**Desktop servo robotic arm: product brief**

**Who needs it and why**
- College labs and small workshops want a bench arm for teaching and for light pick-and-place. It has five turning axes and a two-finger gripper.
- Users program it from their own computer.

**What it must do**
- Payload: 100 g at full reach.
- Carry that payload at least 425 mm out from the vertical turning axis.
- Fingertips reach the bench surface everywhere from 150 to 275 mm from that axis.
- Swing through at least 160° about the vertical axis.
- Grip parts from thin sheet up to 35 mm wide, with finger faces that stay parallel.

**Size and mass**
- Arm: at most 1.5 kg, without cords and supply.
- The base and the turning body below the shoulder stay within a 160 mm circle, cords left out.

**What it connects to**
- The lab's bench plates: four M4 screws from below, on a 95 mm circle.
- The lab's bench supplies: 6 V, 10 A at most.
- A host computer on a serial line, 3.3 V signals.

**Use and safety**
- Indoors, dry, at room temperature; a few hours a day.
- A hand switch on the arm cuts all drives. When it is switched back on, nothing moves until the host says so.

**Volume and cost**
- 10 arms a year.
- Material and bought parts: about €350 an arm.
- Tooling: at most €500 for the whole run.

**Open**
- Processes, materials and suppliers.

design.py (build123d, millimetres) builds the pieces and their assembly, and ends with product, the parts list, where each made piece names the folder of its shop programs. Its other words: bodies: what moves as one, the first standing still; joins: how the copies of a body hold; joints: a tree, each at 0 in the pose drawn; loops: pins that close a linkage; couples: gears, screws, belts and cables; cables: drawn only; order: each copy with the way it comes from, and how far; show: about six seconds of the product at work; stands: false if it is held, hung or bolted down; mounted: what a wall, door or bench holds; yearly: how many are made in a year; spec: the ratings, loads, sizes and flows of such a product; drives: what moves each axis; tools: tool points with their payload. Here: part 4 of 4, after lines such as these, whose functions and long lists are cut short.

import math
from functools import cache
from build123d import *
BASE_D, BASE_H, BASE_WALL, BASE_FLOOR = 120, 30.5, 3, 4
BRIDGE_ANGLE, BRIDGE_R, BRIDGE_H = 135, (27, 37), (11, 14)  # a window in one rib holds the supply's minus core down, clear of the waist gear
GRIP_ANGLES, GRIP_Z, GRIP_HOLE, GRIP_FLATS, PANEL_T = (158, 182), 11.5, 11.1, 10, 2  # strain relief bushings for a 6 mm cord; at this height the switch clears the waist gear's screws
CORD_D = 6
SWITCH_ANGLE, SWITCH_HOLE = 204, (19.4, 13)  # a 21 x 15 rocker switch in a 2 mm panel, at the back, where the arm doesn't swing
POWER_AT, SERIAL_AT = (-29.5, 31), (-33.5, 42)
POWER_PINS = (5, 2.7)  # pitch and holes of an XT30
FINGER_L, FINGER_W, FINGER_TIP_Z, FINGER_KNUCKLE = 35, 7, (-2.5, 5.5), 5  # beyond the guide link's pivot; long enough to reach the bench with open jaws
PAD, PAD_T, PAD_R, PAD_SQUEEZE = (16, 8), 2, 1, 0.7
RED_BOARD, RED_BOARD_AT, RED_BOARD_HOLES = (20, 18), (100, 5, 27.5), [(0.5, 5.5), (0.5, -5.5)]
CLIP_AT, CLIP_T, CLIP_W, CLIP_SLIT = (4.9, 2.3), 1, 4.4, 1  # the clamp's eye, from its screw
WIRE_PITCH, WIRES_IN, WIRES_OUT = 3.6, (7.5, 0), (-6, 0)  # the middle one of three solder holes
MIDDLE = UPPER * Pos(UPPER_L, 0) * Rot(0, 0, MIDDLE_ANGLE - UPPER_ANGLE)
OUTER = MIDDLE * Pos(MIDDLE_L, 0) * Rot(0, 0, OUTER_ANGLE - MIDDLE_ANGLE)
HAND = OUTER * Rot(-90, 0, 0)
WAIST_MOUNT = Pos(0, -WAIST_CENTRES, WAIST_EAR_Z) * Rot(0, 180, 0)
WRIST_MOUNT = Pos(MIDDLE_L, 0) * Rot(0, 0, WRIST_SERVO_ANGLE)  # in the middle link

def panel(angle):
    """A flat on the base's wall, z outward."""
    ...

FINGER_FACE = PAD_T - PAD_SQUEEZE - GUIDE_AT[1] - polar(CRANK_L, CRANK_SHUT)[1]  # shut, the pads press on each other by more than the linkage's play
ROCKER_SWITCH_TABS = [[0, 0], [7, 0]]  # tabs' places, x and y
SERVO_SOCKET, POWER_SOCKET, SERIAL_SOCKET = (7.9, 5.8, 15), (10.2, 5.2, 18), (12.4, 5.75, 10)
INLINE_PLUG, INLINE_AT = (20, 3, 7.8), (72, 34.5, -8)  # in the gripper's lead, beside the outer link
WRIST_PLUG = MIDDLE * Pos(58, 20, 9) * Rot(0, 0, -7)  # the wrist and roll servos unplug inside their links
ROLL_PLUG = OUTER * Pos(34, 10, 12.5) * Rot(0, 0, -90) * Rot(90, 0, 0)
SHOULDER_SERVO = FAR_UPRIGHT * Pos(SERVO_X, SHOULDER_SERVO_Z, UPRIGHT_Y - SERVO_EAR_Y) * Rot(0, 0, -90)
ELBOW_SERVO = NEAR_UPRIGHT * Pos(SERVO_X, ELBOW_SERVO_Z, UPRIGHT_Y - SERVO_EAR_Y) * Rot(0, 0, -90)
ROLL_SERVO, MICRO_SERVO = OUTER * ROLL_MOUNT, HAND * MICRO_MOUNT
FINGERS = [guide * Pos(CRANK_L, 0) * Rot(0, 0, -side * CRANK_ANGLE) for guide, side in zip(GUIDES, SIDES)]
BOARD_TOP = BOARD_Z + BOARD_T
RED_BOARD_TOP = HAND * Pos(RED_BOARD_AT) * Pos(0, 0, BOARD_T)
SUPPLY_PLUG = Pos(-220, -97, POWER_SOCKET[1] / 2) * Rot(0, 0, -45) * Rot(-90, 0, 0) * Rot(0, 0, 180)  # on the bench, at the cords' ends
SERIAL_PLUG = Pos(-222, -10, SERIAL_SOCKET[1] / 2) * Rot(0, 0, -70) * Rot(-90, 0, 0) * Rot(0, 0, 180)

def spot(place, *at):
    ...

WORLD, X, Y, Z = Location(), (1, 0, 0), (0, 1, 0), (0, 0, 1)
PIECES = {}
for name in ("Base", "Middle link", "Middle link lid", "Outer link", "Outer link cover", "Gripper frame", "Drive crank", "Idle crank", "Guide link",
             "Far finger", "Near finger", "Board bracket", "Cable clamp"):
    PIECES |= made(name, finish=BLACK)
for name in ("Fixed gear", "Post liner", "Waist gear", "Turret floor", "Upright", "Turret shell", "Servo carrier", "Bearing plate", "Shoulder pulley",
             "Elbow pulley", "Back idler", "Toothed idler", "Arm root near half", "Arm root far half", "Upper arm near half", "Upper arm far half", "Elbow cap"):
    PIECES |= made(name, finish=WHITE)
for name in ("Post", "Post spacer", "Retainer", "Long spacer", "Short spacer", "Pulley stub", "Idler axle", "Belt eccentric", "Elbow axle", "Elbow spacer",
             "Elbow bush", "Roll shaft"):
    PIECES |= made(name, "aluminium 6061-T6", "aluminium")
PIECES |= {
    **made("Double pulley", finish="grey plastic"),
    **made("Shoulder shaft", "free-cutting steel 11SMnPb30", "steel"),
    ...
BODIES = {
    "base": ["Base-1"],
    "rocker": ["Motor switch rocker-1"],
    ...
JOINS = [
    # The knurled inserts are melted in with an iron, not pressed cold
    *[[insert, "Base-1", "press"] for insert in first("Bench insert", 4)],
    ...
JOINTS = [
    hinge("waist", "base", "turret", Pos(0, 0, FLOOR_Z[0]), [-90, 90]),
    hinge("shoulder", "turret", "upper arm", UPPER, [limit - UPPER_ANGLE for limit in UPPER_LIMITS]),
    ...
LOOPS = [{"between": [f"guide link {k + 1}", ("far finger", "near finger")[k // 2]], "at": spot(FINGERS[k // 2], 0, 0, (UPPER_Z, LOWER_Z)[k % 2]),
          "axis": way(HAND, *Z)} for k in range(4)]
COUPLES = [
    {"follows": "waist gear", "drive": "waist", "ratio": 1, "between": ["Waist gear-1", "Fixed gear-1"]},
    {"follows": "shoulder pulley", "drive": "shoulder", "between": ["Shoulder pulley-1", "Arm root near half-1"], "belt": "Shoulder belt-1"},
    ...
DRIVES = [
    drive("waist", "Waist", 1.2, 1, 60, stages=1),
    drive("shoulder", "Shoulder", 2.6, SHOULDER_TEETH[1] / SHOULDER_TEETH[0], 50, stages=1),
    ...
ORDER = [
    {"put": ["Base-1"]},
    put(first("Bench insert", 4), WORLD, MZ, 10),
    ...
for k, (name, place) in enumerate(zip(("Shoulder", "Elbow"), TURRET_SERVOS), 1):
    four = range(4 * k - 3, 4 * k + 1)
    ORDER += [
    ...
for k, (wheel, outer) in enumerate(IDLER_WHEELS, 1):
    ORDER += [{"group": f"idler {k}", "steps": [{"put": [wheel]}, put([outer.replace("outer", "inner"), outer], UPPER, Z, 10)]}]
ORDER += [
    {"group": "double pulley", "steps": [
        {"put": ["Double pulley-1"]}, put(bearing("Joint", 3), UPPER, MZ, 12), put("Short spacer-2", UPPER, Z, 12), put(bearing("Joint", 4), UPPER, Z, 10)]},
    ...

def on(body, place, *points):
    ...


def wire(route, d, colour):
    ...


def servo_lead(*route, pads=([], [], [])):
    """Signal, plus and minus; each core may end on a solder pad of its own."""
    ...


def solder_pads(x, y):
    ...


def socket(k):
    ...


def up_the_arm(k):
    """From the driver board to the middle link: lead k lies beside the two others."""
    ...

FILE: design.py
def over_the_wrist(k):
    s = LEAD_PITCH * (k - 1.5)
    return (on("middle link", MIDDLE, (47, 20.8, 2 + s), (62, 20, s), (84, 16.5, -7 + s), (96, 13, -8.5 + s), (105, 11.5, -8.5 + s))
            + on("outer link", OUTER, (12, 28, -5 + s), (22, 29.5, -1 + s), (30 - s, 25.5, 1), (31 - s, 19, 1)))


def plug_ends(body, place):
    """Into an inline connector, and out of it."""
    return on(body, place, (-3, 0, 0), (0, 0, 0)), on(body, place, (INLINE_PLUG[0], 0, 0), (INLINE_PLUG[0] + 2, 0, 0))


def cord(plug, size, points, angle):
    """A wrapped bundle from its plug on the bench to a cord grip."""
    return wire(on("base", plug, (0, 0, size[2]), (0, 0, size[2] + 8)) + on("base", WORLD, *points) + on("base", panel(angle), (0, 0, 14), (0, 0, 5), (0, 0, -8)), CORD_D, WRAP)


def under_the_bridge():
    """The supply's minus core from its cord grip through the window in the base's rib."""
    return (on("base", panel(GRIP_ANGLES[0]), (0, -1.3, -8), (-1, -2.3, -16))
            + on("base", Rot(0, 0, BRIDGE_ANGLE) * Pos(sum(BRIDGE_R) / 2 + 1.5, 0, (BASE_FLOOR + BRIDGE_H[0]) / 2), (1, 5, 0.5), (0, 0, 0), (0, -5, 0)))


def up_the_post(side):
    """A supply core to its pin of the power connector: side -1 is plus, on pin 2, and side 1 is minus, on pin 1."""
    x = POWER_AT[0] - side * POWER_PINS[0] / 2
    return (on("base", WORLD, (1.5 * side, 3, 32))
            + on("turret", WORLD, (1.5 * side, 3, 63), (1.5 * side - 2, 8, 71), (1.5 * side - 5, 18, 73), (1.5 * side - 8, 28 + side, 73), (-18, 31 + 1.5 * side, 73),
                 (x + 3, POWER_AT[1] + 1.5 * side, 70 + 1.5 * side), (x, POWER_AT[1], BOARD_TOP + POWER_SOCKET[2])))


def round_the_floor(z):
    """From the driver board to the near side, below the elbow drive's tension screw."""
    return on("turret", WORLD, (-38, 48, z + 7), (-49, 38, z + 2), (-58.5, 23, z), (-62.5, 11, z), (-62.5, -8, z), (-55, -27, z + 1), (-47, -38, z + 6))


RED, DARK, WRAP = "#d8323c", "#3a2624", "#dcc3ca"
SERVO_CORE_D, LEAD_PITCH, POWER_CORE_D, SERIAL_D = 1.2, 2.7, 2.5, 4

# Motor rail: 6 V, 10 A from the bench supply, by the supply cord (1.5 mm2), the latching switch that stops all drives, the board's slow 5 A fuse, its electronic current limit of 8 A within 10% and its enable transistor.
# The controller senses the rail: when the switch opens it stops the pulses and turns the transistor off, and only a command of the host turns it on again.
# Logic rail: 3.3 V, 20 mA from the board's regulator, fed from the motor rail or by the host's 5 V in the serial cord (5 V, ground, TX and RX at 3.3 V).
# Each servo holds its own motor driver and potentiometer; its three-core lead brings 6 V, ground and a 50 Hz pulse from one socket of the driver board:
# waist 1.5 A, elbow 2.3 A, wrist pitch 1.5 A, roll 0.9 A, gripper 1.4 A (by the gripper board), shoulder 3.2 A, all at stall, and 10.8 A together.
# At work they take a third of that. Each socket has a resettable fuse that holds about half the stall current and opens on a short or a lasting stall.
# A shunt under the gripper's socket tells the controller the grip force. There are no brakes, fans or further sensors.
# The wrist, roll and gripper leads end in inline connectors. They and the serial cord are threaded with crimped contacts, which then snap into their housings.
CABLES = [
    cord(SUPPLY_PLUG, POWER_SOCKET, [(-174, -54, 13), (-146, -31, 26), (-141, -8, 37), (-165, 7, 42), (-191, 1, 33), (-209, 14, 17), (-200, 43, 9),
                                     (-161, 49, 12), (-101, 35, 14)], GRIP_ANGLES[0]),
    wire(on("base", panel(GRIP_ANGLES[0]), (0, 1.3, -8), (1.8, 1.5, -16))
         + on("base", WORLD, (-31.5, 9, 13.2), (-28, 1.5, 13.2), (-27.6, -6.5, 12.8), (-28.5, -11.4, 12))  # over the serial core
         + on("base", panel(SWITCH_ANGLE), (*ROCKER_SWITCH_TABS[0], -24), (*ROCKER_SWITCH_TABS[0], -19)), POWER_CORE_D, RED),
    wire(on("base", panel(SWITCH_ANGLE), (*ROCKER_SWITCH_TABS[1], -19), (*ROCKER_SWITCH_TABS[1], -24))
         + on("base", WORLD, (-25.6, -17.8, 11.8), (-24.5, -14, 12.2), (-24.2, -6, 12.8), (-22.2, 0, 12.2), (-17, 2.1, 10.4), (-11, 2.4, 9), (-1.9, 2.9, 17.5))
         + up_the_post(-1), POWER_CORE_D, RED),
    wire(under_the_bridge() + on("base", WORLD, (-13, 33, 5.6), (-3, 32, 5.6), (1.5, 22, 9), (1.5, 11, 9.5), (1.5, 3.5, 17)) + up_the_post(1), POWER_CORE_D, DARK),
    cord(SERIAL_PLUG, SERIAL_SOCKET, [(-180, -2, 11), (-146, -2, 14), (-112, -6, 14)], GRIP_ANGLES[1]),
    wire(on("base", panel(GRIP_ANGLES[1]), (0, 0, -8)) + on("base", WORLD, (-36, -1.5, 9), (-22, -1, 7.8), (-11, -1.2, 8.5), (-1.5, -2.3, 18), (0, -2.6, 32))
         + on("turret", WORLD, (0, -2.6, 62), (2.5, 2, 72), (4, 13, 75), (2, 26, 75), (-6, 36, 77), (-20, 41, 75), (-31, 42, 67), (*SERIAL_AT, 58),
              (*SERIAL_AT, BOARD_TOP + SERIAL_SOCKET[2])), SERIAL_D, "grey"),
    *servo_lead(socket(0), on("turret", WORLD, (-28, 48, 61)), round_the_floor(45), on("turret", WAIST_MOUNT, (34, -2, -10), (22, 0, -12), (10, 0, -12))),
    *servo_lead(socket(1), on("turret", WORLD, (-19, 47, 66), (-29, 49, 65)), round_the_floor(49), on("turret", ELBOW_SERVO, (17, 6, -23), (14.5, 0.8, -22.5), (10, 0, -22.5))),
    *servo_lead(up_the_arm(0), on("middle link", MIDDLE, (46, 19.5, 8)), plug_ends("middle link", WRIST_PLUG)[0]),

    *servo_lead(plug_ends("middle link", WRIST_PLUG)[1], on("middle link", MIDDLE * WRIST_MOUNT, (0, 15.5, 8), (8, 13.5, 8)),
                pads=[on("middle link", MIDDLE * WRIST_MOUNT, (11, 9.5, z), (11, 4, z), (11.3, 1, z), (10, 0, z)) for z in (6.6, 8, 9.4)]),
    *servo_lead(up_the_arm(1), over_the_wrist(1), on("outer link", OUTER, (33, 15, 7)), plug_ends("outer link", ROLL_PLUG)[0]),  # a bight for the wrist's travel
    *servo_lead(plug_ends("outer link", ROLL_PLUG)[1], on("outer link", OUTER, (38, -15, 12.5), (42.5, -11, 12.5), (43, 5, 12.5), (44, 11.4, 7), (40, 11.4, 1)),
                on("outer link", ROLL_SERVO, (12, 0, -16), (8.3, 0, -17.5))),
    *servo_lead(up_the_arm(2), over_the_wrist(2), on("outer link", OUTER, (32, 14, -5), (39, 12.3, -13), (43, 14, -21)),
                on("outer link", OUTER, (41, 10, -26), (41, -2, -27), (51, -6, -26), (58, 6, -25), (58, 21, -23), (62, 30, -14)),  # a bight for wrist and roll
                on("gripper", OUTER * Pos(INLINE_AT), (-4, -0.5, -0.8), (0, 0, 0))),
    *servo_lead(on("gripper", OUTER * Pos(INLINE_AT), (INLINE_PLUG[0], 0, -1), (INLINE_PLUG[0] + 3, -1, -3.5)),
                on("gripper", RED_BOARD_TOP * Pos(RED_BOARD_HOLES[0]) * Pos(0, *CLIP_AT), (-2, 0, 0), (2, 0, 0), (6, -1.5, 2.5)), pads=solder_pads(*WIRES_IN)),
    *servo_lead(on("gripper", HAND, (99.8, 10, -13), (96.8, 12.5, -13), (97.5, 19.5, -9), (98, 23.5, 2), (96, 23.5, 16), (94.5, 22, 27), (94, 16, 34)), pads=solder_pads(*WIRES_OUT)),
    *servo_lead(socket(5), on("turret", SHOULDER_SERVO, (16, -1, -23), (10, 0, -22.5))),
]

product = {
    "name": "Desktop servo robotic arm",
    "yearly": 10,
    "pieces": PIECES,
    "bodies": BODIES,
    "joins": JOINS,
    "joints": JOINTS,
    "loops": LOOPS,
    "couples": COUPLES,
    "drives": DRIVES,
    "tools": [{"on": "Far finger-1", "at": spot(FINGERS[0], FINGER_L - PAD[0] / 2, FINGER_FACE - PAD_T, sum(FINGER_TIP_Z) / 2), "payload_kg": 0.1}],
    "cables": CABLES,
    "order": ORDER,
    "show": [
        {"move": {"waist": -45, "shoulder": 10, "elbow": 20, "wrist pitch": 15, "grip": 35}, "seconds": 1.1},
        {"move": {"shoulder": -37, "elbow": -57, "wrist pitch": 52}, "seconds": 1.3},
        {"move": {"grip": 4}, "seconds": 0.6},
        {"move": {"waist": 50, "shoulder": 5, "elbow": 35, "wrist pitch": 30, "wrist roll": 80}, "seconds": 1.6},
        {"move": {"shoulder": -43.5, "elbow": -19.5, "wrist pitch": 21}, "seconds": 1.2},
        {"move": {"grip": 35}, "seconds": 0.5},
        {"move": {"waist": 0, "shoulder": 0, "elbow": 0, "wrist pitch": 0, "wrist roll": 0, "grip": 0}, "seconds": 1.1},
    ],
    "stands": False,
    "mounted": ["Base-1"],  # by four M4 screws through the bench; stretched out, it would tip without them
    "spec": {"grams": 1300,
             "volts": 6, "watts": 60, "mates": [["Base-1", "PCD 95"]]},
}
